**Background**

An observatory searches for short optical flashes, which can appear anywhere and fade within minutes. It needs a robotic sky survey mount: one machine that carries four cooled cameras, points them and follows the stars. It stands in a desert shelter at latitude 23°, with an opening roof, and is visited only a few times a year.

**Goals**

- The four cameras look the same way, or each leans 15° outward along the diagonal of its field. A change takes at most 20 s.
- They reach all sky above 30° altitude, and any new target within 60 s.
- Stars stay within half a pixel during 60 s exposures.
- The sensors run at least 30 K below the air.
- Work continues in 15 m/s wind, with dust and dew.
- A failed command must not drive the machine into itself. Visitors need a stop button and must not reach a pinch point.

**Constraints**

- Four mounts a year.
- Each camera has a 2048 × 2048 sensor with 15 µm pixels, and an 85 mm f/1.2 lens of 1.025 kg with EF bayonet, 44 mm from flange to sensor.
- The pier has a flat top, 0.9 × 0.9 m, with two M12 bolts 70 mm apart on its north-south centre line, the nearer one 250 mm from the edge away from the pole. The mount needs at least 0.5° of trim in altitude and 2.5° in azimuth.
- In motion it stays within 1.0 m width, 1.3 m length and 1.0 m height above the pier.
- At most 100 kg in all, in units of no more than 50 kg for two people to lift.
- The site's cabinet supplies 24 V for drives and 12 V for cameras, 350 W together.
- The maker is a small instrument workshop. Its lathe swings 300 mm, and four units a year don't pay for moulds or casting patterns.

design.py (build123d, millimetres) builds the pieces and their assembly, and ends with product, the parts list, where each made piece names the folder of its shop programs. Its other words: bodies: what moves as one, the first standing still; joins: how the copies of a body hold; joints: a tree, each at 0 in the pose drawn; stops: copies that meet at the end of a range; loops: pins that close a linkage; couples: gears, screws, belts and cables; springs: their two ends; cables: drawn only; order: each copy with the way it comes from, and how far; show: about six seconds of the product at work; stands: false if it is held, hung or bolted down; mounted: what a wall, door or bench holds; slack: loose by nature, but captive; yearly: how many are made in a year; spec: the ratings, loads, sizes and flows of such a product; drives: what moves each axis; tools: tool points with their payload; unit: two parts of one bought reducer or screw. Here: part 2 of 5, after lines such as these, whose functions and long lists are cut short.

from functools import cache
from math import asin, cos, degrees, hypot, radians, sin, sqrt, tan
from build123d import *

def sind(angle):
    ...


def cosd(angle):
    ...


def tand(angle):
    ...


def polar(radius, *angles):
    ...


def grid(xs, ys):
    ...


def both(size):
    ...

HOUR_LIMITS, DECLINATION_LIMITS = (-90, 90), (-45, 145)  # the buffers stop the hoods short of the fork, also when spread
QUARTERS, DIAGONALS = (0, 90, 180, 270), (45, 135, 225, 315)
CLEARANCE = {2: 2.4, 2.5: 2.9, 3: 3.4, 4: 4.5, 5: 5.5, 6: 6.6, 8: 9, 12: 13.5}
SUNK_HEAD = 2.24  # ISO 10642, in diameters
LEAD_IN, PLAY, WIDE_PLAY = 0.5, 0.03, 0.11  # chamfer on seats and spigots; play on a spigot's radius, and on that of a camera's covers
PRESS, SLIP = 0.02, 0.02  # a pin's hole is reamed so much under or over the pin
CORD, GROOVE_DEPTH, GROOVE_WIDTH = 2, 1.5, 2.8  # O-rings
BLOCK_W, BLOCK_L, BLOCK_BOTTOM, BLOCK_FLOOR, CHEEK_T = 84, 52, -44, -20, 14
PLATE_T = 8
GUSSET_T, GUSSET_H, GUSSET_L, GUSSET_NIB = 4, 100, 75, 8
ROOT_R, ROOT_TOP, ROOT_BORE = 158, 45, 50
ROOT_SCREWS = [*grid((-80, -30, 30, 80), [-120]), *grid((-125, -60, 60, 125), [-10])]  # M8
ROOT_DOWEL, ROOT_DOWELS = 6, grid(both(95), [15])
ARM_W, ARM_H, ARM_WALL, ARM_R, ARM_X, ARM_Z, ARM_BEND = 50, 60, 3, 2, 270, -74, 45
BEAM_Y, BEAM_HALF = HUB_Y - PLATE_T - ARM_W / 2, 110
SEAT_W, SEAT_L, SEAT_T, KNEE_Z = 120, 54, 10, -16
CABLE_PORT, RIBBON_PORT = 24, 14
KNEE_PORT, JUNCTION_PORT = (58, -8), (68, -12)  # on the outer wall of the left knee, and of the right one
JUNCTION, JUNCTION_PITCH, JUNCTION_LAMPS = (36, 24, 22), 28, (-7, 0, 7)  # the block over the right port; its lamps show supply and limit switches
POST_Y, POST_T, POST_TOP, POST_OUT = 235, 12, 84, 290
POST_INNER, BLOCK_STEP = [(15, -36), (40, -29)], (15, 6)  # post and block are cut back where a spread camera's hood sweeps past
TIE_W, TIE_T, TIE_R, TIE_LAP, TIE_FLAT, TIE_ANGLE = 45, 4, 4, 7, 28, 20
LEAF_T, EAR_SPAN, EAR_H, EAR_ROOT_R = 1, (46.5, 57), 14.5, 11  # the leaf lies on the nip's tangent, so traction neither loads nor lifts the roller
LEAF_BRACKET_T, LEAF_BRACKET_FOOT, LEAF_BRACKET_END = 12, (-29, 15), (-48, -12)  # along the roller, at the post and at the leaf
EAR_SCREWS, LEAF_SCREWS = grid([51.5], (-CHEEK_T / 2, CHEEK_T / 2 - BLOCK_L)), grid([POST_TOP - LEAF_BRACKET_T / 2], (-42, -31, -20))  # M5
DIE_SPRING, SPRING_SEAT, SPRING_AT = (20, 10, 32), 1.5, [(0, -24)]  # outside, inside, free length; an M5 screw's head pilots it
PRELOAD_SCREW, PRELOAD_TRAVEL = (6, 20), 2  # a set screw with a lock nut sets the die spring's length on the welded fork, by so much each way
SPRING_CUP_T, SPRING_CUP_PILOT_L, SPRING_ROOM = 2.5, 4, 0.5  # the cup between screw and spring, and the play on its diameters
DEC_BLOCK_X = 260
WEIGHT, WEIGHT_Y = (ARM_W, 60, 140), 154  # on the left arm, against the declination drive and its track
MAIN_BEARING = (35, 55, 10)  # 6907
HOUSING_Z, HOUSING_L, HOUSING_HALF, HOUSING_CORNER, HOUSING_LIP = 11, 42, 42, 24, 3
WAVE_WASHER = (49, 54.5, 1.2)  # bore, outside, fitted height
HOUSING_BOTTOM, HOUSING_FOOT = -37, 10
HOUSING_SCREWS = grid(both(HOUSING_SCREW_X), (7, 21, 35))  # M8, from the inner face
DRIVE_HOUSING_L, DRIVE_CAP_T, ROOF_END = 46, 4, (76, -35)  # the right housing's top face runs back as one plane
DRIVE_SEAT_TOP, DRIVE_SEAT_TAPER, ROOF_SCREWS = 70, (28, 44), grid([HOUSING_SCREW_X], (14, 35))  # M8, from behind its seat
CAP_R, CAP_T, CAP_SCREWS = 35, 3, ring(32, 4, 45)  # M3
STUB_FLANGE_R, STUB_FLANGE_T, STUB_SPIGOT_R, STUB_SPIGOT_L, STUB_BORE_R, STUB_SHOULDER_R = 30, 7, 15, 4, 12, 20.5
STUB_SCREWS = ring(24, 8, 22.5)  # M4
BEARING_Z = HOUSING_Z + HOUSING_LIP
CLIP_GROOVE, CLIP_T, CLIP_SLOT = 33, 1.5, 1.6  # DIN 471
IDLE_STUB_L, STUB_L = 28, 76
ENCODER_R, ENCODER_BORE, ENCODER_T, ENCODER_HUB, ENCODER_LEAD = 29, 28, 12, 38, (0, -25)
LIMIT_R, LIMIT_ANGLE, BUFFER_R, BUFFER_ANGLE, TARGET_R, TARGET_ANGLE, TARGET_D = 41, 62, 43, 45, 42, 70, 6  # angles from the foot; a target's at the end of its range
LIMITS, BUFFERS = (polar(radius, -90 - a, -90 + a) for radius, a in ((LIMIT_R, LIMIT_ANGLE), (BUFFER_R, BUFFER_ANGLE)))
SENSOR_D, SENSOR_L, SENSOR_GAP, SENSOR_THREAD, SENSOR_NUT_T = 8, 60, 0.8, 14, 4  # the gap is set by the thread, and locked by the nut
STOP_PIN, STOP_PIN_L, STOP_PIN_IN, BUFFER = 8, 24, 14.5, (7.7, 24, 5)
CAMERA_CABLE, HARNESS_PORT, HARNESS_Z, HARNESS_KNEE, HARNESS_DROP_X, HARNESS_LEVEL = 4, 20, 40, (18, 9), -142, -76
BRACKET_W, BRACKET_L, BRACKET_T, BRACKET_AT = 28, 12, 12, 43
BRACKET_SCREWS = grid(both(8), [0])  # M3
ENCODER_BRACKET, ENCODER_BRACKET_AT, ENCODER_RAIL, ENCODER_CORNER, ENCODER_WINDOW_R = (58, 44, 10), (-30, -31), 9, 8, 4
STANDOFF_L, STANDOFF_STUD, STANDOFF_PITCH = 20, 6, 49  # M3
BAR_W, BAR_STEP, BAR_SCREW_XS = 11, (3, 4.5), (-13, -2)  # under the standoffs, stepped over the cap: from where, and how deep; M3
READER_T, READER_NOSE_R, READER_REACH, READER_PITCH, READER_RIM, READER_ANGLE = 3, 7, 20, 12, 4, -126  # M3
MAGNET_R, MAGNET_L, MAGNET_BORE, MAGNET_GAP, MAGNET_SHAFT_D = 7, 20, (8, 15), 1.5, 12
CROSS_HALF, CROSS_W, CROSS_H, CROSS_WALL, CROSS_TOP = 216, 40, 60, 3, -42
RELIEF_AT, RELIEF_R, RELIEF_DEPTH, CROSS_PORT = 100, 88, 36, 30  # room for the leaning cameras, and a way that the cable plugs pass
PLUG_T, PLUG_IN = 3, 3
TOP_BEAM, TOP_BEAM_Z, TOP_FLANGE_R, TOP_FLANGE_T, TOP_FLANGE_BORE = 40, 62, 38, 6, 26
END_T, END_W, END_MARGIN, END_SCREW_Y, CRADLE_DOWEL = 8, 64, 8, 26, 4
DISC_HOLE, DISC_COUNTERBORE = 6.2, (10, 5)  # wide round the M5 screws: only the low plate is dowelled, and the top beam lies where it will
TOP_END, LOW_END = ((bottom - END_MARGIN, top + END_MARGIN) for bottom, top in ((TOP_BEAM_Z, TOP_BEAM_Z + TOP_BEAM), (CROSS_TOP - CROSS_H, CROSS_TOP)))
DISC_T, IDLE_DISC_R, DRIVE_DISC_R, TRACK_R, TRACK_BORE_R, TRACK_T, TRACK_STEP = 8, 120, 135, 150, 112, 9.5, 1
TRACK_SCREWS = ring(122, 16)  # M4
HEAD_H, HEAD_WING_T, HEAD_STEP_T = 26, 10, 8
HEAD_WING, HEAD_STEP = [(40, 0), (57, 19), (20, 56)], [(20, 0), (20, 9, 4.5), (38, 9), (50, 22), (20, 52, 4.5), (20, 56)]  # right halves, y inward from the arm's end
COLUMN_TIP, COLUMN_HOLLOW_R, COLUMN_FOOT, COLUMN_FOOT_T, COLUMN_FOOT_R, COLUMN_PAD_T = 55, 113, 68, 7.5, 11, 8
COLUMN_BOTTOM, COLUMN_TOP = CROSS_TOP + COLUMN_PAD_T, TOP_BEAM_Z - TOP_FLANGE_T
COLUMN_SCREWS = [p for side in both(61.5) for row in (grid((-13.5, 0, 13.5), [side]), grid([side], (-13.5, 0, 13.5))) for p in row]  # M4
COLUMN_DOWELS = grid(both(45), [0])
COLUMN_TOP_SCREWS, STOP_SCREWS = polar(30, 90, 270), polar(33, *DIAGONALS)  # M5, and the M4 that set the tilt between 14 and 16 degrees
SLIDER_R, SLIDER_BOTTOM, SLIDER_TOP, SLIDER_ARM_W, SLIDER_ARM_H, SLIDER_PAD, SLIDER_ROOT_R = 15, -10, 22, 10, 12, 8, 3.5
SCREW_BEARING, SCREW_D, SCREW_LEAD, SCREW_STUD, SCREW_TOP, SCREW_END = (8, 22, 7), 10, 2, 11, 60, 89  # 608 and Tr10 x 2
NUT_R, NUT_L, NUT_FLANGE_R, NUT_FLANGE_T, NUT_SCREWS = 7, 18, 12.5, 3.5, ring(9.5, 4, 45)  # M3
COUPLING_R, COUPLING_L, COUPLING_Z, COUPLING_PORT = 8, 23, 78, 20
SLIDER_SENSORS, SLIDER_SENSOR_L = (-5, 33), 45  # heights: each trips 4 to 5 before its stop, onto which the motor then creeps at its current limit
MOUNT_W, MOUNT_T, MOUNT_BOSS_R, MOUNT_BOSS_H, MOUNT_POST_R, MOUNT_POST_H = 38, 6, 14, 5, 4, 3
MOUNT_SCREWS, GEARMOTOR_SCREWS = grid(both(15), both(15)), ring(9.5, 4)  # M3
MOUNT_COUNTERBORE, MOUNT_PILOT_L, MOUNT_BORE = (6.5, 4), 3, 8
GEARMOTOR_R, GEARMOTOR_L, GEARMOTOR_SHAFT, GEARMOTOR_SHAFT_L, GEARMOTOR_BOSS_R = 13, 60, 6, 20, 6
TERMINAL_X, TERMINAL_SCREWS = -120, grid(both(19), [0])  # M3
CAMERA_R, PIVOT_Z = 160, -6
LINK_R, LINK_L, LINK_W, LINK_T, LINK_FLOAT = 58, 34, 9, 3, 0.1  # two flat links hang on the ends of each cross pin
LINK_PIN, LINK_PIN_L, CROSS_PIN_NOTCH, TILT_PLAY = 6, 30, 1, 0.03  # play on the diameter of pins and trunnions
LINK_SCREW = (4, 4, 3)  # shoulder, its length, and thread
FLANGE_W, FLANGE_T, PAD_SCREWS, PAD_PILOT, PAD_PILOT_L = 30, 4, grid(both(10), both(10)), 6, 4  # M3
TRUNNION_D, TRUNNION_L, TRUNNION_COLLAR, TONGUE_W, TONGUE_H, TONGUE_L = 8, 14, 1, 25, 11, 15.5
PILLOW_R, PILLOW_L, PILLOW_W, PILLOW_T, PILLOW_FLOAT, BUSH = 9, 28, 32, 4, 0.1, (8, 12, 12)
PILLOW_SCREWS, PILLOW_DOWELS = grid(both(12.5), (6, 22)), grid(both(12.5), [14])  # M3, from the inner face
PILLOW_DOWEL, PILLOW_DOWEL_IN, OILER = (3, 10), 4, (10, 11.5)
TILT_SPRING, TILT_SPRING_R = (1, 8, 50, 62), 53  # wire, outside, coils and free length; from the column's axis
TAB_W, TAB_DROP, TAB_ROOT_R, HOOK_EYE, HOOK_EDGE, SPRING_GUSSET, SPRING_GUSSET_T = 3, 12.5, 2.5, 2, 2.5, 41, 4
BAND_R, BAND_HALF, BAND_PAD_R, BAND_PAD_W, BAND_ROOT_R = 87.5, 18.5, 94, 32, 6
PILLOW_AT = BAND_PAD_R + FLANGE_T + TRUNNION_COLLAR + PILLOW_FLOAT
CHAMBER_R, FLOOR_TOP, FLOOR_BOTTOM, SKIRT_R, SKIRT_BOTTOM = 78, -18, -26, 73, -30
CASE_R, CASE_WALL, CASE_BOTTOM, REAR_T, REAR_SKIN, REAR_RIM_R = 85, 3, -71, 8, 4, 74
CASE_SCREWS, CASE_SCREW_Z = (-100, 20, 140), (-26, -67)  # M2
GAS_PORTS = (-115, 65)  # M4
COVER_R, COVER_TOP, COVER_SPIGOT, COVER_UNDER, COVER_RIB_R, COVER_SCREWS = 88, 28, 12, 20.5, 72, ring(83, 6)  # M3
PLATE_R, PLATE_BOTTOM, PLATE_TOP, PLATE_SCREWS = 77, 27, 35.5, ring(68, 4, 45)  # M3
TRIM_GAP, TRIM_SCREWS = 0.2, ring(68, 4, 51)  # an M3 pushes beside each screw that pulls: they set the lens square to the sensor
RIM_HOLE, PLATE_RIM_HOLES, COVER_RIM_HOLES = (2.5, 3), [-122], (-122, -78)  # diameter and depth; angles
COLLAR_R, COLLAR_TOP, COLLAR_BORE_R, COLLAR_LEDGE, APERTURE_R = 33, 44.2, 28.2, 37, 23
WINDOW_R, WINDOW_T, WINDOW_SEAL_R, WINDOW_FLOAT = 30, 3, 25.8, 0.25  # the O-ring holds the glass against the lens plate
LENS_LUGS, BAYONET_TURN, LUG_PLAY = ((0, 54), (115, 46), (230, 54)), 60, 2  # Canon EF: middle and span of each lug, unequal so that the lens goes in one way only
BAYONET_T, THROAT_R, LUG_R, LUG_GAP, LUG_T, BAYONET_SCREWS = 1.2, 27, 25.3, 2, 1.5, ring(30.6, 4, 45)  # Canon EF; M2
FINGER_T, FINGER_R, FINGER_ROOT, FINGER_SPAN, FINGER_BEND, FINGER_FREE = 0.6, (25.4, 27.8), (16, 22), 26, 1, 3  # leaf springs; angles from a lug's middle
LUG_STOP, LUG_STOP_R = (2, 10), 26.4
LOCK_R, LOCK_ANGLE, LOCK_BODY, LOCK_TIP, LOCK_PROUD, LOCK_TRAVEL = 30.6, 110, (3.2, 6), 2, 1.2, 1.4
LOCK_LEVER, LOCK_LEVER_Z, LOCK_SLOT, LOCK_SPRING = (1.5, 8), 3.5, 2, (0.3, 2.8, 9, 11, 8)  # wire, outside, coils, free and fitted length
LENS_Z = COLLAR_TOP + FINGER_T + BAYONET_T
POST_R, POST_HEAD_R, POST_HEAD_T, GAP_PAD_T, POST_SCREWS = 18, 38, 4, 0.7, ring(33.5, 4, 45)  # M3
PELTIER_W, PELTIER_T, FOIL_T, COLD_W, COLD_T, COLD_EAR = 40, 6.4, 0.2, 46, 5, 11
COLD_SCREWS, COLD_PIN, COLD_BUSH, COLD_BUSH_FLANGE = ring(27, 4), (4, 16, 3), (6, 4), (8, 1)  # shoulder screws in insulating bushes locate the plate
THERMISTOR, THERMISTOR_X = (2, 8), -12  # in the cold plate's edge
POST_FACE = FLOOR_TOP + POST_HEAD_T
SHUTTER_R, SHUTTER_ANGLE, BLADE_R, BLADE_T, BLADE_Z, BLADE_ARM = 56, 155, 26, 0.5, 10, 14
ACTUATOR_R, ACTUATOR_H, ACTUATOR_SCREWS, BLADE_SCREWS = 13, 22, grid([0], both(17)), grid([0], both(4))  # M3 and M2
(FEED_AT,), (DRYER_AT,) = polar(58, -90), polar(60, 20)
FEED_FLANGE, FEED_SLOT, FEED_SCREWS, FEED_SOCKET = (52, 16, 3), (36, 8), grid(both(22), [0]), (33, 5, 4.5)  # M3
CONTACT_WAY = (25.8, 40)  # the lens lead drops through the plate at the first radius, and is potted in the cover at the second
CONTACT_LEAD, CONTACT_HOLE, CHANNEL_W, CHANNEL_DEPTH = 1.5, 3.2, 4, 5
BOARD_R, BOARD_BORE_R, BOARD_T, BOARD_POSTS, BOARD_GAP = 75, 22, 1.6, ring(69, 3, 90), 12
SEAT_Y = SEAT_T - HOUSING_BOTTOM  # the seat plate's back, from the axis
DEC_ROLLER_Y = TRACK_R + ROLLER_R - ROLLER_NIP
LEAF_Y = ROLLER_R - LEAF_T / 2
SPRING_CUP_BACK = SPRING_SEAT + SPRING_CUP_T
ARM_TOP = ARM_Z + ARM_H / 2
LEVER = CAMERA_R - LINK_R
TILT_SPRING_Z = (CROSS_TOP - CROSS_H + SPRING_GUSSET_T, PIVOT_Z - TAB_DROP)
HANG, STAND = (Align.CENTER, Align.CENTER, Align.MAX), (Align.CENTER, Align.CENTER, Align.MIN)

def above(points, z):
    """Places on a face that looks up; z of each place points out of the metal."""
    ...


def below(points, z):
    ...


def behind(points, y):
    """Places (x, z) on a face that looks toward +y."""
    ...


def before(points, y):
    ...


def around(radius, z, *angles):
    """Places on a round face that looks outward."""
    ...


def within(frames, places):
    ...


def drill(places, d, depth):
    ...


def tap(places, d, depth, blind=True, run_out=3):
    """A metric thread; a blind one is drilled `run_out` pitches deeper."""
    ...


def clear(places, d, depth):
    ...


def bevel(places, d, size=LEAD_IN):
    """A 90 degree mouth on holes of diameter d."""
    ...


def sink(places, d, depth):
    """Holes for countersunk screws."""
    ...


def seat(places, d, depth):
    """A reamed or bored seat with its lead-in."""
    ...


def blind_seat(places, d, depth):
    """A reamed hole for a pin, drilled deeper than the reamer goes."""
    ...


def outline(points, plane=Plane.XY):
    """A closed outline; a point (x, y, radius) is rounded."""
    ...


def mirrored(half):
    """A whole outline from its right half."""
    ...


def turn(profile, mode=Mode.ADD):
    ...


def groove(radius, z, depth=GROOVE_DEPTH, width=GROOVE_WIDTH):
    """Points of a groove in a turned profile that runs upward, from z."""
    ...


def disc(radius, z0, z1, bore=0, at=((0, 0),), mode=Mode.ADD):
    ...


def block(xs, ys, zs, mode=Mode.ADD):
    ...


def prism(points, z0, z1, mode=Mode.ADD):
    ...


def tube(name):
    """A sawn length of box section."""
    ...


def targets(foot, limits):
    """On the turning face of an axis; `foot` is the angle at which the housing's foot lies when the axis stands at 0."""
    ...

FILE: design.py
@cache
def make_fork_root():
    with BuildPart() as root:
        with BuildSketch() as sketch:
            Circle(ROOT_R)
            split(bisect_by=Plane.XZ.offset(-ROOT_TOP), keep=Keep.TOP)
            fillet(sketch.vertices().group_by(Axis.Y)[-1], 10)
            Circle(ROOT_BORE / 2, mode=Mode.SUBTRACT)
        extrude(amount=PLATE_T)
        clear(above(ROOT_SCREWS, PLATE_T), 8, PLATE_T)
        seat(above(ROOT_DOWELS, PLATE_T), ROOT_DOWEL + SLIP, PLATE_T)
    return root.part


@cache
def make_fork_beam():
    with BuildPart() as beam:
        tube("Fork beam")
        drill(above([(BEAM_HALF, 0)], ARM_H / 2), ARM_W - 4 * ARM_WALL - 2, ARM_WALL)
    return beam.part


@cache
def make_fork_diagonal():
    with BuildPart() as diagonal:
        tube("Fork diagonal")
    return diagonal.part


@cache
def make_right_arm():
    with BuildPart() as arm:
        tube("Right arm")
    return arm.part


@cache
def make_left_arm():
    with BuildPart() as arm:
        tube("Left arm")
    return arm.part


@cache
def make_balance_weight():
    with BuildPart() as weight:
        Box(*WEIGHT, align=STAND)
    return weight.part


JUNCTION_ON_KNEE = before([JUNCTION_PORT], -ARM_W / 2)[0] * Rot(0, 0, ARM_BEND)  # x along the arm, y up
JUNCTION_SCREWS = grid(both(JUNCTION_PITCH / 2), [0])


@cache
def make_right_knee():
    with BuildPart() as knee:
        tube("Knee")
        drill([JUNCTION_ON_KNEE], RIBBON_PORT, ARM_WALL)
        tap(within([JUNCTION_ON_KNEE], above(JUNCTION_SCREWS, 0)), 3, ARM_WALL, blind=False)
    return knee.part


@cache
def make_left_knee():
    with BuildPart() as knee:
        tube("Knee")
        drill(behind([KNEE_PORT], ARM_W / 2), RIBBON_PORT, ARM_WALL)
    return knee.part


def seat_plate(top, screws):
    """Under a main bearing housing, faced on the welded frame; x runs down from the corners `top`, and y outboard from the housing's inner face."""
    prism([(SEAT_W / 2, 0), (SEAT_W / 2, SEAT_L), *top], 0, SEAT_T)
    tap(above([(-x, y) for x, y in screws], SEAT_T), 8, SEAT_T, blind=False)


FOOT_ROW, SQUARE_TOP = HOUSING_SCREWS[:3], grid([-SEAT_W / 2], (SEAT_L, 0))
PLUG_BRACKET = Pos(-BRACKET_AT, HOUSING_L + BRACKET_L / 2, SEAT_T)


@cache
def make_bearing_seat():
    with BuildPart() as plate:
        seat_plate(SQUARE_TOP, HOUSING_SCREWS)
    return plate.part


@cache
def make_idle_seat():
    with BuildPart() as plate:
        seat_plate(SQUARE_TOP, HOUSING_SCREWS)
        tap(within([PLUG_BRACKET], above(BRACKET_SCREWS, 0)), 3, SEAT_T, blind=False)
        seat(above([(0, HARNESS_Z - HOUSING_Z)], SEAT_T), HARNESS_PORT, SEAT_T)
    return plate.part


@cache
def make_drive_seat():  # above the knee it is no wider than its housing
    low, high = DRIVE_SEAT_TAPER
    with BuildPart() as plate:
        seat_plate([(-low, SEAT_L), (-high, DRIVE_HOUSING_L), *grid([-DRIVE_SEAT_TOP], (DRIVE_HOUSING_L, 0))], FOOT_ROW)
        clear(above([(-x, y) for x, y in ROOF_SCREWS], SEAT_T), 8, SEAT_T)
    return plate.part


@cache
def make_plug_bracket():
    with BuildPart() as bracket:
        block(both(BRACKET_W / 2), both(BRACKET_L / 2), (0, BRACKET_T))
        sink(above(BRACKET_SCREWS, BRACKET_T), 3, BRACKET_T)
    return bracket.part


@cache
def make_drive_post():
    """Backs the declination drive: x is the fork's z, y runs along the roller from the block's rear face."""
    out = POST_OUT - DEC_BLOCK_X
    with BuildPart() as post:
        prism([(ARM_TOP, 0), (ARM_TOP, POST_INNER[0][1]), *POST_INNER, (POST_TOP, POST_INNER[1][1]), (POST_TOP, out), (POST_TOP / 2, out)], 0, POST_T)
        drill(below(SPRING_AT, 0), DIE_SPRING[0] + 2 * SPRING_ROOM, SPRING_CUP_BACK + PRELOAD_TRAVEL)
        tap(below(SPRING_AT, 0), PRELOAD_SCREW[0], POST_T, blind=False)
    return post.part


SPRING_CUP_R, SPRING_CUP_PILOT_R = (DIE_SPRING[0] + SPRING_ROOM) / 2, (DIE_SPRING[1] - SPRING_ROOM) / 2
SPRING_CUP = [(0, 0), (SPRING_CUP_R, 0, LEAD_IN), (SPRING_CUP_R, SPRING_CUP_T), (SPRING_CUP_PILOT_R, SPRING_CUP_T),
              (SPRING_CUP_PILOT_R, SPRING_CUP_T + SPRING_CUP_PILOT_L, LEAD_IN), (0, SPRING_CUP_T + SPRING_CUP_PILOT_L)]


@cache
def make_spring_cup():
    """Slides in the post's pocket and pilots the die spring: z = 0 on the tip of the screw that sets it."""
    with BuildPart() as cup:
        turn(SPRING_CUP)
    return cup.part


TIE_RISE = POST_TOP - DRIVE_SEAT_TOP
TIE_PATH = [(0, TIE_T / 2), (TIE_FLAT, TIE_T / 2), (TIE_FLAT + TIE_RISE / tand(TIE_ANGLE), TIE_RISE + TIE_T / 2), (POST_Y + POST_T - SEAT_Y + TIE_LAP, TIE_RISE + TIE_T / 2)]


@cache
def make_drive_tie():
    """Takes part of the spring's force from the post back to the top of the seat: x along the arm, z up."""
    with BuildPart() as tie:
        with BuildLine(Plane.XZ) as middle:
            FilletPolyline(*TIE_PATH, radius=TIE_R + TIE_T / 2)
        with BuildSketch(Plane.YZ):
            with Locations(TIE_PATH[0]):
                Rectangle(TIE_W, TIE_T)
        sweep(path=middle.wire())
    return tie.part


@cache
def make_drive_leaf():  # lets the roller follow the track without play
    (near, far), (front, rear), bracket = EAR_SPAN, LEAF_BRACKET_END, POST_TOP - LEAF_BRACKET_T
    with BuildPart() as leaf:
        prism([(near, -BLOCK_L), (far, -BLOCK_L), (bracket, front), (POST_TOP - 1, front), (POST_TOP - 1, rear), (bracket, rear), (far, 0), (near, 0)], 0, LEAF_T)
        clear(above(EAR_SCREWS + LEAF_SCREWS, LEAF_T), 5, LEAF_T)
    return leaf.part


@cache
def make_leaf_bracket():
    """Reaches from the post to the nip's tangent: x is the block's y, and y runs along the roller."""
    post = DEC_ROLLER_Y - POST_Y
    with BuildPart() as bracket:
        prism([*grid([post], LEAF_BRACKET_FOOT[::-1]), *grid([LEAF_Y], LEAF_BRACKET_END)], 0, LEAF_BRACKET_T)
        tap([Pos(0, y, 0) * place for _, y in LEAF_SCREWS for place in around(LEAF_Y, LEAF_BRACKET_T / 2, 0)], 5, 10.5)
    return bracket.part


# ================================================================ Main bearings
MAIN_BORE_R, MAIN_SEAT_R = MAIN_BEARING[0] / 2, MAIN_BEARING[1] / 2
MAIN_OUTER_R = MAIN_SEAT_R - 2.5  # lips and spigots bear outside this, on the outer ring alone
CLIP_Z, HOUSING_END = BEARING_Z + MAIN_BEARING[2], HOUSING_Z + HOUSING_L
DRIVE_END = HOUSING_Z + DRIVE_HOUSING_L
BAR_TOP = DRIVE_END + BAR_W
READER_Z = BAR_TOP + STANDOFF_L - READER_T
MAGNET_Z = READER_Z - MAGNET_GAP - MAGNET_L
STUB_SEATS = [(STUB_SPIGOT_R - PLAY, -STUB_SPIGOT_L, LEAD_IN), (STUB_SPIGOT_R - PLAY, 0), (STUB_FLANGE_R, 0, LEAD_IN), (STUB_FLANGE_R, STUB_FLANGE_T, LEAD_IN),
              (STUB_SHOULDER_R, STUB_FLANGE_T), (STUB_SHOULDER_R, BEARING_Z), (MAIN_BORE_R, BEARING_Z), *groove(MAIN_BORE_R, CLIP_Z, MAIN_BORE_R - CLIP_GROOVE / 2, CLIP_SLOT), (MAIN_BORE_R, IDLE_STUB_L, LEAD_IN)]
STUB_ROOT = [(STUB_BORE_R, -STUB_SPIGOT_L, LEAD_IN), *STUB_SEATS]
IDLE_STUB = [*STUB_ROOT, (STUB_BORE_R, IDLE_STUB_L, 1)]
STUB_SHAFT = [*STUB_ROOT, (ENCODER_BORE / 2, IDLE_STUB_L), (ENCODER_BORE / 2, STUB_L, LEAD_IN), (STUB_BORE_R, STUB_L, 1)]
MAGNET_PIN_R, DRIVE_SHAFT_L = (MAGNET_BORE[0] - TILT_PLAY) / 2, MAGNET_Z + MAGNET_BORE[1] - 1
DRIVE_SHAFT = [(0, -STUB_SPIGOT_L), *STUB_SEATS, (MAGNET_SHAFT_D / 2, IDLE_STUB_L), (MAGNET_SHAFT_D / 2, MAGNET_Z, LEAD_IN), (MAGNET_PIN_R, MAGNET_Z), (MAGNET_PIN_R, DRIVE_SHAFT_L, LEAD_IN), (0, DRIVE_SHAFT_L)]


def cap_profile(end, thickness, bore):
    """Its spigot holds the bearing's outer ring; z = 0 on the housing's end."""
    return [(bore, 0), (MAIN_OUTER_R, 0), (MAIN_OUTER_R, CLIP_Z - end), (MAIN_SEAT_R - PLAY, CLIP_Z - end, LEAD_IN), (MAIN_SEAT_R - PLAY, 0), (CAP_R, 0), (CAP_R, thickness, LEAD_IN), (bore, thickness)]


DRIVE_CAP_BORE = MAGNET_SHAFT_D + 1
BEARING_CAP, DRIVE_CAP = cap_profile(HOUSING_END, CAP_T, ENCODER_BORE / 2 + 1), cap_profile(DRIVE_END, DRIVE_CAP_T, DRIVE_CAP_BORE / 2)
FOOT_TOP = HOUSING_BOTTOM + HOUSING_FOOT
HOUSING = mirrored([(SEAT_W / 2, HOUSING_BOTTOM), (SEAT_W / 2, FOOT_TOP), (HOUSING_HALF, FOOT_TOP), (HOUSING_HALF, HOUSING_HALF - HOUSING_CORNER), (HOUSING_HALF - HOUSING_CORNER, HOUSING_HALF)])
DRIVE_HOUSING = [(ROOF_END[0], HOUSING_BOTTOM), ROOF_END, *HOUSING[4:]]
BAR = Pos(*ENCODER_BRACKET_AT, DRIVE_END)
BAR_SCREWS, STANDOFFS = grid(BAR_SCREW_XS, [0]), grid(both(STANDOFF_PITCH / 2), [0])
READER = Pos(0, 0, READER_Z) * Rot(0, 0, READER_ANGLE)
READER_SCREWS = grid([READER_REACH], both(READER_PITCH / 2))


def along_housing(points):
    """Places (x, z) that are given from a housing's inner face."""
    return [(x, HOUSING_Z + z) for x, z in points]


def housing_body(corners, end, lip, screws):
    prism(corners, HOUSING_Z, end)
    seat(above([(0, 0)], end), MAIN_BEARING[1], end - HOUSING_Z - lip)
    disc(MAIN_OUTER_R, HOUSING_Z, BEARING_Z, mode=Mode.SUBTRACT)
    tap(above(CAP_SCREWS, end), 3, 8)
    clear(behind(along_housing(screws), FOOT_TOP), 8, HOUSING_FOOT)


def limit_holes(end):
    """For the two limit switches and buffers of an axis."""
    tap(below(LIMITS, HOUSING_Z), SENSOR_D, SENSOR_THREAD, blind=False)
    clear(above(LIMITS, end), SENSOR_D, end - HOUSING_Z - SENSOR_THREAD)
    blind_seat(below(BUFFERS, HOUSING_Z), STOP_PIN - PRESS, STOP_PIN_IN + 1)


@cache
def make_bearing_housing():
    """Locates the polar axis."""
    with BuildPart() as housing:
        housing_body(HOUSING, HOUSING_END, HOUSING_LIP, HOUSING_SCREWS)
        limit_holes(HOUSING_END)
    return housing.part


@cache
def make_drive_housing():
    """Locates the cradle, and carries the encoder's bracket."""
    with BuildPart() as housing:
        housing_body(DRIVE_HOUSING, DRIVE_END, HOUSING_LIP, FOOT_ROW)
        limit_holes(DRIVE_END)
        tap(before(along_housing(ROOF_SCREWS), HOUSING_BOTTOM), 8, 17)
        tap(within([BAR], above(BAR_SCREWS, 0)), 3, 10)
    return housing.part


@cache
def make_idle_housing():
    """Its bearing floats on a wave washer, which takes up play and the cradle's growth in the steel fork."""
    with BuildPart() as housing:
        housing_body(HOUSING, HOUSING_END, HOUSING_LIP - WAVE_WASHER[2], HOUSING_SCREWS)
        seat(before([(0, HARNESS_Z)], HOUSING_BOTTOM), HARNESS_PORT, -HOUSING_BOTTOM)
    return housing.part


@cache
def make_standoff_bar():
    """z = 0 on the housing's end."""
    with BuildPart() as bar:
        Box(ENCODER_BRACKET[0], BAR_W, BAR_W, align=STAND)
        block((BAR_STEP[0], ENCODER_BRACKET[0]), both(BAR_W), (0, BAR_STEP[1]), Mode.SUBTRACT)
        sink(above(BAR_SCREWS, BAR_W), 3, BAR_W)
        tap(above(STANDOFFS, BAR_W), 3, BAR_W, blind=False)
    return bar.part


@cache
def make_encoder_bracket():
    """z = 0 on the standoffs."""
    length, width, thickness = ENCODER_BRACKET
    with BuildPart() as bracket:
        with BuildSketch() as frame_sketch:
            Rectangle(length, width)
            chamfer(frame_sketch.vertices(), ENCODER_CORNER)
            RectangleRounded(length - 2 * ENCODER_RAIL, width - 2 * ENCODER_RAIL, ENCODER_WINDOW_R, mode=Mode.SUBTRACT)
        extrude(amount=thickness)
        sink(above(STANDOFFS, thickness), 3, thickness)
        tap(within([Pos(*ENCODER_BRACKET_AT).inverse() * Rot(0, 0, READER_ANGLE)], below(READER_SCREWS, 0)), 3, thickness, blind=False)
    return bracket.part


@cache
def make_drive_cap():
    with BuildPart() as cap:
        turn(DRIVE_CAP)
        sink(above(CAP_SCREWS, DRIVE_CAP_T), 3, DRIVE_CAP_T)
    return cap.part


@cache
def make_bearing_cap():
    with BuildPart() as cap:
        turn(BEARING_CAP)
        clear(above(CAP_SCREWS, CAP_T), 3, CAP_T)
    return cap.part


@cache
def make_idle_cap():
    with BuildPart() as cap:
        disc(CAP_R + 1, 0, CAP_T, CABLE_PORT / 2)
        clear(above(CAP_SCREWS, CAP_T), 3, CAP_T)
    return cap.part


@cache
def make_stub_shaft():
    with BuildPart() as shaft:
        turn(STUB_SHAFT)
        tap(below(STUB_SCREWS, 0), 4, STUB_FLANGE_T, blind=False)
    return shaft.part


@cache
def make_drive_shaft():  # its slim end carries the encoder's magnet
    with BuildPart() as shaft:
        turn(DRIVE_SHAFT)
        tap(below(STUB_SCREWS, 0), 4, STUB_FLANGE_T, blind=False)
    return shaft.part


@cache
def make_idle_shaft():
    with BuildPart() as shaft:
        turn(IDLE_STUB)
        tap(below(STUB_SCREWS, 0), 4, STUB_FLANGE_T, blind=False)
    return shaft.part


# ================================================================ Cradle
def end_screws(span):
    return grid(both(END_SCREW_Y), (span[0] + END_MARGIN, span[1] - END_MARGIN))


DISC_SCREWS, DISC_DOWELS = end_screws(TOP_END) + end_screws(LOW_END), grid(both(END_SCREW_Y), [sum(LOW_END) / 2])
DISC_TARGETS = targets(0, DECLINATION_LIMITS)
DISC_DOWEL, END_DOWEL = CRADLE_DOWEL + SLIP, CRADLE_DOWEL - PRESS
DISC_BORE = [(STUB_SPIGOT_R, DISC_T, LEAD_IN), (STUB_SPIGOT_R, 0, LEAD_IN)]
IDLE_DISC = [*DISC_BORE, (IDLE_DISC_R, 0, LEAD_IN), (IDLE_DISC_R, DISC_T, LEAD_IN)]
DRIVE_DISC = [*DISC_BORE, (DRIVE_DISC_R, 0, LEAD_IN), (DRIVE_DISC_R, DISC_T - TRACK_STEP, LEAD_IN), (TRACK_BORE_R - PLAY, DISC_T - TRACK_STEP), (TRACK_BORE_R - PLAY, DISC_T, 0.3)]
HEAD_TOP = CROSS_TOP + HEAD_H
CAMERA_XY = CAMERA_R / sqrt(2)
SLOT_W, SLOT_FLOOR = SLIDER_ARM_W + 0.2, SLIDER_TOP - SLIDER_ARM_H - 1
LINK_EYE, CROSS_PIN_SEAT = LINK_SCREW[0] + TILT_PLAY, PIVOT_Z + LINK_L - LINK_PIN / 2 + CROSS_PIN_NOTCH


def disc_holes():
    clear(above(STUB_SCREWS, DISC_T), 4, DISC_T)
    drill(above(DISC_SCREWS, DISC_T), DISC_HOLE, DISC_T)
    drill(above(DISC_SCREWS, DISC_T), *DISC_COUNTERBORE)
    seat(below(DISC_DOWELS, 0), DISC_DOWEL, DISC_T)


@cache
def make_idle_disc():
    with BuildPart() as side:
        turn(IDLE_DISC)
        disc_holes()
    return side.part


@cache
def make_drive_disc():
    with BuildPart() as side:
        turn(DRIVE_DISC)
        disc_holes()
        tap(above(TRACK_SCREWS, DISC_T - TRACK_STEP), 4, DISC_T, blind=False)
        tap(above(DISC_TARGETS, DISC_T), TARGET_D, DISC_T, blind=False)
    return side.part

@cache
def make_declination_track():
    with BuildPart() as track:
        turn([(TRACK_BORE_R, 0, LEAD_IN), (TRACK_R, 0, LEAD_IN), (TRACK_R, TRACK_T, LEAD_IN), (TRACK_BORE_R, TRACK_T, LEAD_IN)])
        sink(above(TRACK_SCREWS, TRACK_T), 4, TRACK_T)
    return track.part


def reliefs(*xs):
    """Room in a cross member for the cameras' cases when they lean."""
    disc(RELIEF_R, CROSS_H / 2 - RELIEF_DEPTH, CROSS_H / 2, at=grid(xs, both(RELIEF_AT)), mode=Mode.SUBTRACT)


@cache
def make_cross_tube():
    with BuildPart() as cross:
        tube("Cross tube")
        reliefs(CROSS_HALF - RELIEF_AT, CROSS_HALF + RELIEF_AT)
        drill(above(grid((CROSS_HALF, CROSS_HALF + HARNESS_DROP_X), [0]), CROSS_H / 2), CABLE_PORT, CROSS_WALL)
        drill(below([(CROSS_HALF, 0)], -CROSS_H / 2), CROSS_PORT, CROSS_WALL)
    return cross.part


@cache
def make_cross_arm():
    with BuildPart() as arm:
        tube("Cross arm")
        reliefs(RELIEF_AT - CROSS_W / 2)
    return arm.part


@cache
def make_arm_plug():
    with BuildPart() as plug:
        Box(CROSS_W - 2 * CROSS_WALL - 0.2, CROSS_H - 2 * CROSS_WALL - 0.2, PLUG_T, align=STAND)
    return plug.part


@cache
def make_spring_gusset():  # in each corner of the cross, with the eye of a tilt spring
    eye = TILT_SPRING_R / sqrt(2) - CROSS_W / 2
    with BuildPart() as gusset:
        prism([(GUSSET_NIB, 0), (SPRING_GUSSET, 0), (0, SPRING_GUSSET), (0, GUSSET_NIB)], 0, SPRING_GUSSET_T)
        drill(above([(eye, eye)], SPRING_GUSSET_T), 1.5 * HOOK_EYE, SPRING_GUSSET_T)
    return gusset.part


def end_plate(span):
    """All four are faced and holed in one setting, with cross, column and top beam screwed together."""
    block(both(END_W / 2), span, (0, END_T))
    tap(above(end_screws(span), END_T), 5, END_T, blind=False)


@cache
def make_low_end_plate():
    with BuildPart() as plate:
        end_plate(LOW_END)
        seat(above(DISC_DOWELS, END_T), END_DOWEL, END_T)
    return plate.part


@cache
def make_top_end_plate():
    with BuildPart() as plate:
        end_plate(TOP_END)
    return plate.part


def pillow_place(camera_x, camera_y, angle):
    """A pillow block beside the camera at (x, y), on the pad that looks toward angle: z outward, y up."""
    return Pos(camera_x, camera_y, PIVOT_Z) * Plane((0, 0, 0), x_dir=(-sind(angle), cosd(angle), 0), z_dir=(cosd(angle), sind(angle), 0)).location * Pos(0, 0, PILLOW_AT)


@cache
def make_pivot_head():
    """Carries one pillow block of each of two cameras; all four are faced and holed in one setting of the welded cross. y runs inward from the arm's end."""
    pillows = [Pos(0, CROSS_HALF, -CROSS_TOP) * pillow_place(side * CAMERA_XY, -CAMERA_XY, -90 - side * 45) for side in both(1)]
    with BuildPart() as head:
        block(both(CROSS_W / 2), (0, HEAD_WING[-1][1]), (0, HEAD_H))
        prism(mirrored(HEAD_WING), HEAD_H - HEAD_WING_T, HEAD_H)
        prism(mirrored(HEAD_STEP), HEAD_H - HEAD_WING_T - HEAD_STEP_T, HEAD_H - HEAD_WING_T)
        tap(within(pillows, behind(PILLOW_SCREWS, HEAD_TOP - PIVOT_Z)), 3, 7)
        blind_seat(within(pillows, behind(PILLOW_DOWELS, HEAD_TOP - PIVOT_Z)), PILLOW_DOWEL[0] + SLIP, PILLOW_DOWEL_IN + 1)
    return head.part


def cross_outline():
    with BuildSketch() as sketch:
        RectangleRounded(CROSS_W, 2 * COLUMN_FOOT, 2)
        RectangleRounded(2 * COLUMN_FOOT, CROSS_W, 2)
    return sketch.sketch


def column_outline():
    with BuildSketch() as sketch:
        Rectangle(2 * COLUMN_TIP, 2 * COLUMN_TIP)
        with PolarLocations(CAMERA_R, 4, 45):
            Circle(COLUMN_HOLLOW_R, mode=Mode.SUBTRACT)
    return sketch.sketch


@cache
def make_column_pad():
    with BuildPart() as pad:
        extrude(cross_outline(), amount=COLUMN_PAD_T)
        drill(above([(0, 0)], COLUMN_PAD_T), SCREW_BEARING[1] - 4, COLUMN_PAD_T)
        tap(above(COLUMN_SCREWS, COLUMN_PAD_T), 4, COLUMN_PAD_T, blind=False)
        seat(above(COLUMN_DOWELS, COLUMN_PAD_T), END_DOWEL, COLUMN_PAD_T)
    return pad.part


@cache
def make_column():
    """Hollowed toward each camera; guides the slider and carries the lead screw's bearings."""
    with BuildPart() as column:
        with BuildSketch(Plane.XY.offset(COLUMN_BOTTOM)) as foot:
            add([column_outline(), cross_outline()])
            fillet([v for v in foot.vertices() if max(abs(v.X), abs(v.Y)) < COLUMN_TIP], COLUMN_FOOT_R)
        extrude(amount=COLUMN_FOOT_T)
        extrude(column_outline().moved(Pos(0, 0, COLUMN_BOTTOM)), amount=COLUMN_TOP - COLUMN_BOTTOM)
        seat(above([(0, 0)], COLUMN_TOP), 2 * SLIDER_R, COLUMN_TOP - SLIDER_BOTTOM)
        with Locations(*[Rot(0, 0, a) * Pos(0, 0, SLOT_FLOOR) for a in DIAGONALS[:2]]):
            Box(2 * COLUMN_TIP, SLOT_W, COLUMN_TOP - SLOT_FLOOR, align=STAND, mode=Mode.SUBTRACT)
        seat(below([(0, 0)], COLUMN_BOTTOM), SCREW_BEARING[1], 2 * SCREW_BEARING[2])
        disc(SCREW_BEARING[1] / 2 - 2, COLUMN_BOTTOM, SLIDER_BOTTOM, mode=Mode.SUBTRACT)
        clear(above(COLUMN_SCREWS, COLUMN_BOTTOM + COLUMN_FOOT_T), 4, COLUMN_FOOT_T)
        blind_seat(below(COLUMN_DOWELS, COLUMN_BOTTOM), DISC_DOWEL, COLUMN_PAD_T)
        tap(above(COLUMN_TOP_SCREWS, COLUMN_TOP), 5, 7.5)
        sensors = behind(grid([0], SLIDER_SENSORS), COLUMN_TIP)
        clear(sensors, SENSOR_D, COLUMN_TIP / 2)
        tap(sensors, SENSOR_D, COLUMN_TIP - SLIDER_R + 1, blind=False)
    return column.part


@cache
def make_slider():  # a pad at the end of each arm carries a cross pin
    with BuildPart() as slider:
        disc(SLIDER_R - PLAY, SLIDER_BOTTOM, SLIDER_TOP - SLIDER_ARM_H)
        with BuildSketch(Plane.XY.offset(SLIDER_TOP - SLIDER_ARM_H)) as spider:
            Circle(NUT_FLANGE_R)
            for angle in DIAGONALS[:2]:
                Rectangle(2 * LINK_R + SLIDER_PAD, SLIDER_ARM_W, rotation=angle)
            fillet([v for v in spider.vertices() if hypot(v.X, v.Y) < SLIDER_R and abs(v.Y) > 1], SLIDER_ROOT_R)
        extrude(amount=SLIDER_ARM_H)
        with BuildSketch(Plane.XY.offset(SLIDER_TOP)):
            with PolarLocations(LINK_R, 4, DIAGONALS[0]):
                Rectangle(SLIDER_PAD, SLIDER_ARM_W)
        extrude(amount=CROSS_PIN_SEAT - SLIDER_TOP)
        clear(above(polar(LINK_R, *DIAGONALS), CROSS_PIN_SEAT), 3, CROSS_PIN_SEAT - SLIDER_TOP + SLIDER_ARM_H)
        seat(above([(0, 0)], SLIDER_TOP), 2 * NUT_R + 0.1, SLIDER_TOP - SLIDER_BOTTOM)
        tap(above(NUT_SCREWS, SLIDER_TOP), 3, 7.5)
    return slider.part


def pin_profile(length):
    radius = (LINK_PIN - TILT_PLAY) / 2
    return [(0, -length / 2), (radius, -length / 2, 0.3), (radius, length / 2, 0.3), (0, length / 2)]


LINK_SPAN, NOTCH_W = LINK_PIN_L + 2 * LINK_FLOAT, SLIDER_ARM_W + 0.1
CROSS_PIN, LOWER_PIN = pin_profile(LINK_PIN_L), pin_profile(LINK_SPAN)


def tapped_pin(profile):
    turn(profile)
    tap([*below([(0, 0)], profile[0][1]), *above([(0, 0)], profile[-1][1])], LINK_SCREW[2], 8.5)


@cache
def make_cross_pin():
    """Its notch, toward -x, straddles an arm of the slider."""
    floor = CROSS_PIN_NOTCH - LINK_PIN / 2
    with BuildPart() as pin:
        tapped_pin(CROSS_PIN)
        block((-LINK_PIN, floor), both(LINK_PIN), both(NOTCH_W / 2), Mode.SUBTRACT)
        tap(around(-floor, 0, 180), 3, LINK_PIN, blind=False)
    return pin.part


@cache
def make_link_pin():  # joins the lower ends of two links, and turns in the camera's lug
    with BuildPart() as pin:
        tapped_pin(LOWER_PIN)
    return pin.part


@cache
def make_link():
    """x from the camera's pin to the slider's; z = 0 on its inner face."""
    with BuildPart() as link:
        with BuildSketch():
            with Locations((LINK_L / 2, 0)):
                SlotCenterToCenter(LINK_L, LINK_W)
        extrude(amount=LINK_T)
        sink(above([(0, 0)], LINK_T), LINK_SCREW[2], LINK_T)
        seat(above([(LINK_L, 0)], LINK_T), LINK_EYE, LINK_T)
    return link.part


PILOT = [(0, -PAD_PILOT_L), (PAD_PILOT / 2 - PLAY, -PAD_PILOT_L, LEAD_IN), (PAD_PILOT / 2 - PLAY, 0)]
LOW_PAD_SCREWS, TOP_PAD_SCREWS = PAD_SCREWS[::2], PAD_SCREWS[1::2]


def pad_flange():
    """Fits any pad of a camera's band: z = 0 on the pad."""
    block(both(FLANGE_W / 2), both(FLANGE_W / 2), (0, FLANGE_T))
    turn([*PILOT, (0, 0)])


TRUNNION_PIN = [(BUSH[1] / 2, FLANGE_T), (BUSH[1] / 2, FLANGE_T + TRUNNION_COLLAR), ((TRUNNION_D - TILT_PLAY) / 2, FLANGE_T + TRUNNION_COLLAR),
                ((TRUNNION_D - TILT_PLAY) / 2, FLANGE_T + TRUNNION_COLLAR + TRUNNION_L, LEAD_IN), (0, FLANGE_T + TRUNNION_COLLAR + TRUNNION_L)]


@cache
def make_trunnion():
    with BuildPart() as trunnion:
        pad_flange()
        turn([(0, FLANGE_T), *TRUNNION_PIN])
        sink(above(LOW_PAD_SCREWS, FLANGE_T), 3, FLANGE_T)
        clear(above(TOP_PAD_SCREWS, FLANGE_T), 3, FLANGE_T)
    return trunnion.part


@cache
def make_link_lug():  # the tilt spring hangs in its tab
    reach, under = LEVER - BAND_PAD_R, -TONGUE_H / 2
    with BuildPart() as link_lug:
        pad_flange()
        prism(mirrored([(TAB_W / 2, -TAB_DROP), (TAB_W / 2, under, TAB_ROOT_R), (TONGUE_W / 2, under), (TONGUE_W / 2, TONGUE_H / 2)]), FLANGE_T, TONGUE_L)
        sink(above(PAD_SCREWS, FLANGE_T), 3, FLANGE_T)
        drill(around(TONGUE_W / 2, reach, 0), LINK_PIN, TONGUE_W)
        drill(within([Pos(0, HOOK_EDGE - TAB_DROP, 0)], around(TAB_W / 2, CAMERA_R - TILT_SPRING_R - BAND_PAD_R, 0)), HOOK_EYE, TAB_W)
    return link_lug.part


@cache
def make_pillow_block():
    bottom = HEAD_TOP - PIVOT_Z
    with BuildPart() as pillow:
        disc(PILLOW_R, 0, PILLOW_L)
        block(both(PILLOW_R), (bottom, 0), (0, PILLOW_L))
        block(both(PILLOW_W / 2), (bottom, bottom + PILLOW_T), (0, PILLOW_L))
        seat(below([(0, 0)], 0), BUSH[1], BUSH[2])
        drill(below([(0, 0)], 0), BUSH[0] + 0.5, PILLOW_L)
        seat(above([(0, 0)], PILLOW_L), *OILER)
        clear(behind(PILLOW_SCREWS, bottom + PILLOW_T), 3, PILLOW_T)
        seat(before(PILLOW_DOWELS, bottom), PILLOW_DOWEL[0] - PRESS, PILLOW_T)
    return pillow.part


@cache
def make_top_beam():
    with BuildPart() as beam:
        tube("Top beam")
        drill(above([(CROSS_HALF, 0)], TOP_BEAM / 2), COUPLING_PORT, TOP_BEAM)
        clear(above([(CROSS_HALF + x, y) for x, y in MOUNT_SCREWS], TOP_BEAM / 2), 3, TOP_BEAM)
        tap(above([(CROSS_HALF + TERMINAL_X + x, y) for x, y in TERMINAL_SCREWS], TOP_BEAM / 2), 3, CROSS_WALL, blind=False)
        drill(behind([(CROSS_HALF, COUPLING_Z + COUPLING_L / 2 - TOP_BEAM_Z - TOP_BEAM / 2 - 2)], TOP_BEAM / 2), COUPLING_PORT, CROSS_WALL)  # reaches the coupling's screws
    return beam.part


@cache
def make_top_flange():
    with BuildPart() as flange:
        disc(TOP_FLANGE_R, 0, TOP_FLANGE_T, TOP_FLANGE_BORE / 2)
        sink(above(COLUMN_TOP_SCREWS, TOP_FLANGE_T), 5, TOP_FLANGE_T)
        tap(above(MOUNT_SCREWS, TOP_FLANGE_T), 3, TOP_FLANGE_T, blind=False)
        tap(above(STOP_SCREWS, TOP_FLANGE_T), 4, TOP_FLANGE_T, blind=False)
    return flange.part


@cache
def make_motor_mount():
    top = MOUNT_BOSS_H + MOUNT_T
    with BuildPart() as mount:
        with BuildSketch(Plane.XY.offset(MOUNT_BOSS_H)):
            RectangleRounded(MOUNT_W, MOUNT_W, MOUNT_POST_R)
        extrude(amount=MOUNT_T)
        disc(MOUNT_BOSS_R, 0, MOUNT_BOSS_H)
        disc(MOUNT_POST_R - 0.5, top, top + MOUNT_POST_H, at=MOUNT_SCREWS)
        seat(above([(0, 0)], top), 2 * GEARMOTOR_BOSS_R + 0.1, MOUNT_PILOT_L)
        drill(above([(0, 0)], top), MOUNT_BORE, top)
        clear(above(MOUNT_SCREWS, top + MOUNT_POST_H), 3, MOUNT_T + MOUNT_POST_H)
        clear(below(GEARMOTOR_SCREWS, 0), 3, top)
        drill(below(GEARMOTOR_SCREWS, 0), *MOUNT_COUNTERBORE)
    return mount.part


# ================================================================ Camera
SKIRT_OUT, COVER_FIT_R = CASE_R - CASE_WALL - WIDE_PLAY, CHAMBER_R - WIDE_PLAY
WINDOW_Z = PLATE_BOTTOM - WINDOW_T - WINDOW_FLOAT
WINDOW_GROOVE_Z = PLATE_BOTTOM - WINDOW_T - GROOVE_DEPTH
COVER_SEAT = PLATE_BOTTOM - TRIM_GAP
FEED, LOCK = Pos(*FEED_AT, FLOOR_TOP), Rot(0, 0, LOCK_ANGLE) * Pos(LOCK_R, 0, COLLAR_TOP - LOCK_BODY[1])
LUG_STOP_AT = polar(LUG_STOP_R, -LENS_LUGS[0][1] / 2 - degrees(asin(LUG_STOP[0] / 2 / LUG_STOP_R)))
LUG_STOP_Z = LENS_Z - LUG_GAP - LUG_STOP[1]
LEVER_FLOOR = COLLAR_TOP - LOCK_BODY[1] + LOCK_LEVER_Z - LOCK_LEVER[0] / 2 - LOCK_TRAVEL
(THERMISTOR_AT,) = before([(THERMISTOR_X, COLD_T / 2)], -COLD_W / 2)
PADS = [Plane((*xy, 0), x_dir=(-sind(a), cosd(a), 0), z_dir=(cosd(a), sind(a), 0)).location for a, xy in zip(DIAGONALS, polar(BAND_PAD_R, *DIAGONALS))]
SHUTTER_AT = Rot(0, 0, SHUTTER_ANGLE) * Pos(SHUTTER_R, 0, 0)
CHAMBER_INSIDE = [(CHAMBER_R, BAND_HALF, 1), (CHAMBER_R, FLOOR_TOP), (POST_R, FLOOR_TOP, 1), (POST_R, FLOOR_BOTTOM), (SKIRT_R, FLOOR_BOTTOM), (SKIRT_R, SKIRT_BOTTOM),
                  (SKIRT_OUT, SKIRT_BOTTOM, LEAD_IN), (SKIRT_OUT, -BAND_HALF)]
COVER = [(APERTURE_R + 1, COVER_UNDER), (COVER_RIB_R, COVER_UNDER), (COVER_RIB_R, COVER_SPIGOT), (COVER_FIT_R, COVER_SPIGOT, LEAD_IN),
         *groove(COVER_FIT_R, COVER_SPIGOT + 1.7, GROOVE_DEPTH + PLAY - WIDE_PLAY), (COVER_FIT_R, BAND_HALF),
         (COVER_R, BAND_HALF, LEAD_IN), (COVER_R, COVER_TOP, LEAD_IN), (PLATE_R + WIDE_PLAY, COVER_TOP, 0.3), (PLATE_R + WIDE_PLAY, COVER_SEAT), (WINDOW_R + 0.1, COVER_SEAT, LEAD_IN),
         (WINDOW_R + 0.1, WINDOW_Z), (APERTURE_R + 1, WINDOW_Z)]
LENS_PLATE = [(APERTURE_R, PLATE_BOTTOM), (PLATE_R, PLATE_BOTTOM, 0.3), (PLATE_R, PLATE_TOP, LEAD_IN), (COLLAR_R, PLATE_TOP), (COLLAR_R, COLLAR_TOP), (COLLAR_BORE_R, COLLAR_TOP),
              (COLLAR_BORE_R, COLLAR_LEDGE), (APERTURE_R, COLLAR_LEDGE)]
CASE = [(CASE_R - CASE_WALL, CASE_BOTTOM, LEAD_IN), (CASE_R, CASE_BOTTOM, LEAD_IN), (CASE_R, -BAND_HALF), (CASE_R - CASE_WALL, -BAND_HALF, LEAD_IN)]
REAR_PLATE = [(POST_R + 0.1, CASE_BOTTOM), (SKIRT_OUT, CASE_BOTTOM), (SKIRT_OUT, CASE_BOTTOM + REAR_T, LEAD_IN), (REAR_RIM_R, CASE_BOTTOM + REAR_T), (REAR_RIM_R, CASE_BOTTOM + REAR_SKIN),
              (POST_R + 0.1, CASE_BOTTOM + REAR_SKIN, LEAD_IN)]
POST_SEAL_Z = FLOOR_BOTTOM + 2
HEAT_POST = [(0, CASE_BOTTOM + GAP_PAD_T), (POST_R - PLAY, CASE_BOTTOM + GAP_PAD_T, LEAD_IN), *groove(POST_R - PLAY, POST_SEAL_Z), (POST_R - PLAY, FLOOR_TOP), (POST_HEAD_R, FLOOR_TOP), (POST_HEAD_R, POST_FACE, LEAD_IN), (0, POST_FACE)]


@cache
def make_sensor_chamber():
    """The band that shows outside; sealed, and filled with dry gas."""
    with BuildPart() as chamber:
        turn([*CHAMBER_INSIDE, (CASE_R, -BAND_HALF), (CASE_R, BAND_HALF)])
        with BuildSketch() as band:
            Circle(BAND_R)
            for angle in DIAGONALS[:2]:
                Rectangle(2 * BAND_PAD_R, BAND_PAD_W, rotation=angle)
            fillet([v for v in band.vertices() if hypot(v.X, v.Y) < BAND_PAD_R and abs(v.Y) > 1], BAND_ROOT_R)
            Circle(CASE_R - 1, mode=Mode.SUBTRACT)
        extrude(amount=BAND_HALF, both=True)
        tap(within(PADS, above(PAD_SCREWS, 0)), 3, 7)
        seat(PADS, PAD_PILOT, PAD_PILOT_L + 2)
        tap(above(COVER_SCREWS, BAND_HALF), 3, 7.5)
        tap(above(POST_SCREWS, FLOOR_TOP), 3, 5.8, run_out=1.6)
        tap(within([SHUTTER_AT], above(ACTUATOR_SCREWS, FLOOR_TOP)), 3, 5)
        tap(above([DRYER_AT], FLOOR_TOP), 3, 5)
        tap(below(BOARD_POSTS, FLOOR_BOTTOM), 3, 5.8, run_out=1.6)
        clear(above(COLD_SCREWS, FLOOR_TOP), COLD_PIN[2], 4)
        with BuildSketch(Plane.XY.offset(FLOOR_BOTTOM)):
            with Locations(FEED_AT):
                SlotOverall(*FEED_SLOT)
        extrude(amount=FLOOR_TOP - FLOOR_BOTTOM, mode=Mode.SUBTRACT)
        tap(within([FEED], above(FEED_SCREWS, 0)), 3, 5.8, run_out=1.6)
        tap(around(SKIRT_OUT, CASE_SCREW_Z[0], *CASE_SCREWS), 2, 5.8)
        tap(around(BAND_R, 0, *GAS_PORTS), 4, BAND_R - CHAMBER_R + 0.5, blind=False)
    return chamber.part


@cache
def make_chamber_cover():
    with BuildPart() as cover:
        turn(COVER)
        disc(WINDOW_SEAL_R + GROOVE_WIDTH, WINDOW_GROOVE_Z, WINDOW_Z, WINDOW_SEAL_R, mode=Mode.SUBTRACT)
        sink(above(COVER_SCREWS, COVER_TOP), 3, COVER_TOP - BAND_HALF)
        tap(above(PLATE_SCREWS, COVER_SEAT), 3, 4.2, run_out=1.6)
        drill(above([(0, CONTACT_WAY[1])], COVER_SEAT), CONTACT_HOLE, COVER_SEAT - COVER_UNDER)
        drill(around(COVER_R, (BAND_HALF + COVER_TOP) / 2, *COVER_RIM_HOLES), *RIM_HOLE)
    return cover.part


@cache
def make_lens_plate():
    """Holds the window down and carries the bayonet."""
    with BuildPart() as plate:
        turn(LENS_PLATE)
        sink(above(PLATE_SCREWS, PLATE_TOP), 3, PLATE_TOP - PLATE_BOTTOM)
        tap(above(BAYONET_SCREWS, COLLAR_TOP), 2, 5)
        tap(above(TRIM_SCREWS, PLATE_TOP), 3, PLATE_TOP - PLATE_BOTTOM, blind=False)
        drill(around(PLATE_R, (COVER_TOP + PLATE_TOP) / 2, *PLATE_RIM_HOLES), *RIM_HOLE)
        drill(above(LUG_STOP_AT, COLLAR_LEDGE), LUG_STOP[0] - PRESS, COLLAR_LEDGE - LUG_STOP_Z + 1.5)
        drill([LOCK * Pos(0, 0, LOCK_BODY[1])], LOCK_BODY[0], LOCK_BODY[1] + LOCK_SPRING[4])
        with Locations(Rot(0, 0, LOCK_ANGLE) * Pos(LOCK_R, 0, LEVER_FLOOR)):
            Box(LOCK_LEVER[1], LOCK_SLOT, COLLAR_TOP - LEVER_FLOOR, align=(Align.MIN, Align.CENTER, Align.MIN), mode=Mode.SUBTRACT)
        drill(above([(0, CONTACT_WAY[0])], COLLAR_LEDGE), CONTACT_HOLE, COLLAR_LEDGE - PLATE_BOTTOM)
        with BuildSketch(Plane.XY.offset(PLATE_BOTTOM)):
            with Locations((0, sum(CONTACT_WAY) / 2)):
                SlotCenterToCenter(CONTACT_WAY[1] - CONTACT_WAY[0], CHANNEL_W, rotation=90)
        extrude(amount=CHANNEL_DEPTH, mode=Mode.SUBTRACT)
    return plate.part


def sectors(inner, outer, z0, z1, span, angles, mode=Mode.ADD):
    for angle in angles:
        face = outline([(inner, z0), (outer, z0), (outer, z1), (inner, z1)], Plane.XZ.rotated((0, 0, angle - span / 2)))
        revolve(face, axis=Axis.Z, revolution_arc=span, mode=mode)


@cache
def make_bayonet_ring():  # Canon EF body mount, throat 54
    with BuildPart() as bayonet:
        disc(COLLAR_R + 0.5, 0, BAYONET_T, LUG_R)
        for middle, span in LENS_LUGS:
            sectors(LUG_R - 1, THROAT_R, 0, BAYONET_T, span + LUG_PLAY, [middle + BAYONET_TURN], Mode.SUBTRACT)
        sink(above(BAYONET_SCREWS, BAYONET_T), 2, BAYONET_T)
        drill(above(polar(LOCK_R, LOCK_ANGLE), BAYONET_T), LOCK_TIP, BAYONET_T)
    return bayonet.part


@cache
def make_bayonet_spring():
    """Lies under the bayonet ring; each lug rides up a finger, which draws the lens onto the flange with 9 N."""
    (inner, outer), (bend, end) = FINGER_R, FINGER_ROOT
    with BuildPart() as finger:
        sectors(inner, outer, -FINGER_T, 0, FINGER_SPAN, [-FINGER_SPAN / 2])
    with BuildPart() as spring:
        disc(COLLAR_R + 0.5, 0, FINGER_T, COLLAR_BORE_R)
        sectors(inner, COLLAR_R, 0, FINGER_T, end - bend, [middle + (bend + end) / 2 for middle, _ in LENS_LUGS])
        with Locations(*[Rot(0, 0, middle + bend) * Pos(0, 0, FINGER_T) * Rot(FINGER_BEND, 0, 0) for middle, _ in LENS_LUGS]):
            add(finger.part)
        clear(above(BAYONET_SCREWS, FINGER_T), 2, FINGER_T)
        drill(above(polar(LOCK_R, LOCK_ANGLE), FINGER_T), LOCK_TIP + 0.2, FINGER_T)
    return spring.part


LOCK_TOP = LOCK_BODY[1] + LENS_Z - COLLAR_TOP + LOCK_PROUD
LOCK_PIN = [(0, 0), (LOCK_BODY[0] / 2 - PLAY, 0, 0.2), (LOCK_BODY[0] / 2 - PLAY, LOCK_BODY[1]), (LOCK_TIP / 2 - PLAY, LOCK_BODY[1]), (LOCK_TIP / 2 - PLAY, LOCK_TOP, 0.3), (0, LOCK_TOP)]


@cache
def make_lock_pin():  # Canon EF: the lens's flange presses it down, and it springs into the lens at the seat
    with BuildPart() as pin:
        turn(LOCK_PIN)
        drill(around(LOCK_BODY[0] / 2, LOCK_LEVER_Z, 0), LOCK_LEVER[0] - PRESS, LOCK_BODY[0])
    return pin.part


@cache
def make_lock_spring():
    wire, outside, *_, fitted = LOCK_SPRING
    return make_spring(outside - 2 * wire, outside, fitted)


@cache
def make_tilt_spring():
    wire, outside, *_ = TILT_SPRING
    return make_spring(outside - 2 * wire, outside, TILT_SPRING_Z[1] - TILT_SPRING_Z[0])


@cache
def make_camera_case():
    with BuildPart() as case:
        turn(CASE)
        for z in CASE_SCREW_Z:
            clear(around(CASE_R + 0.5, z, *CASE_SCREWS), 2, CASE_WALL + 1)
            bevel(around(CASE_R + 0.5, z, *CASE_SCREWS), CLEARANCE[2], (SUNK_HEAD * 2 - CLEARANCE[2]) / 2 + 0.5)
    return case.part
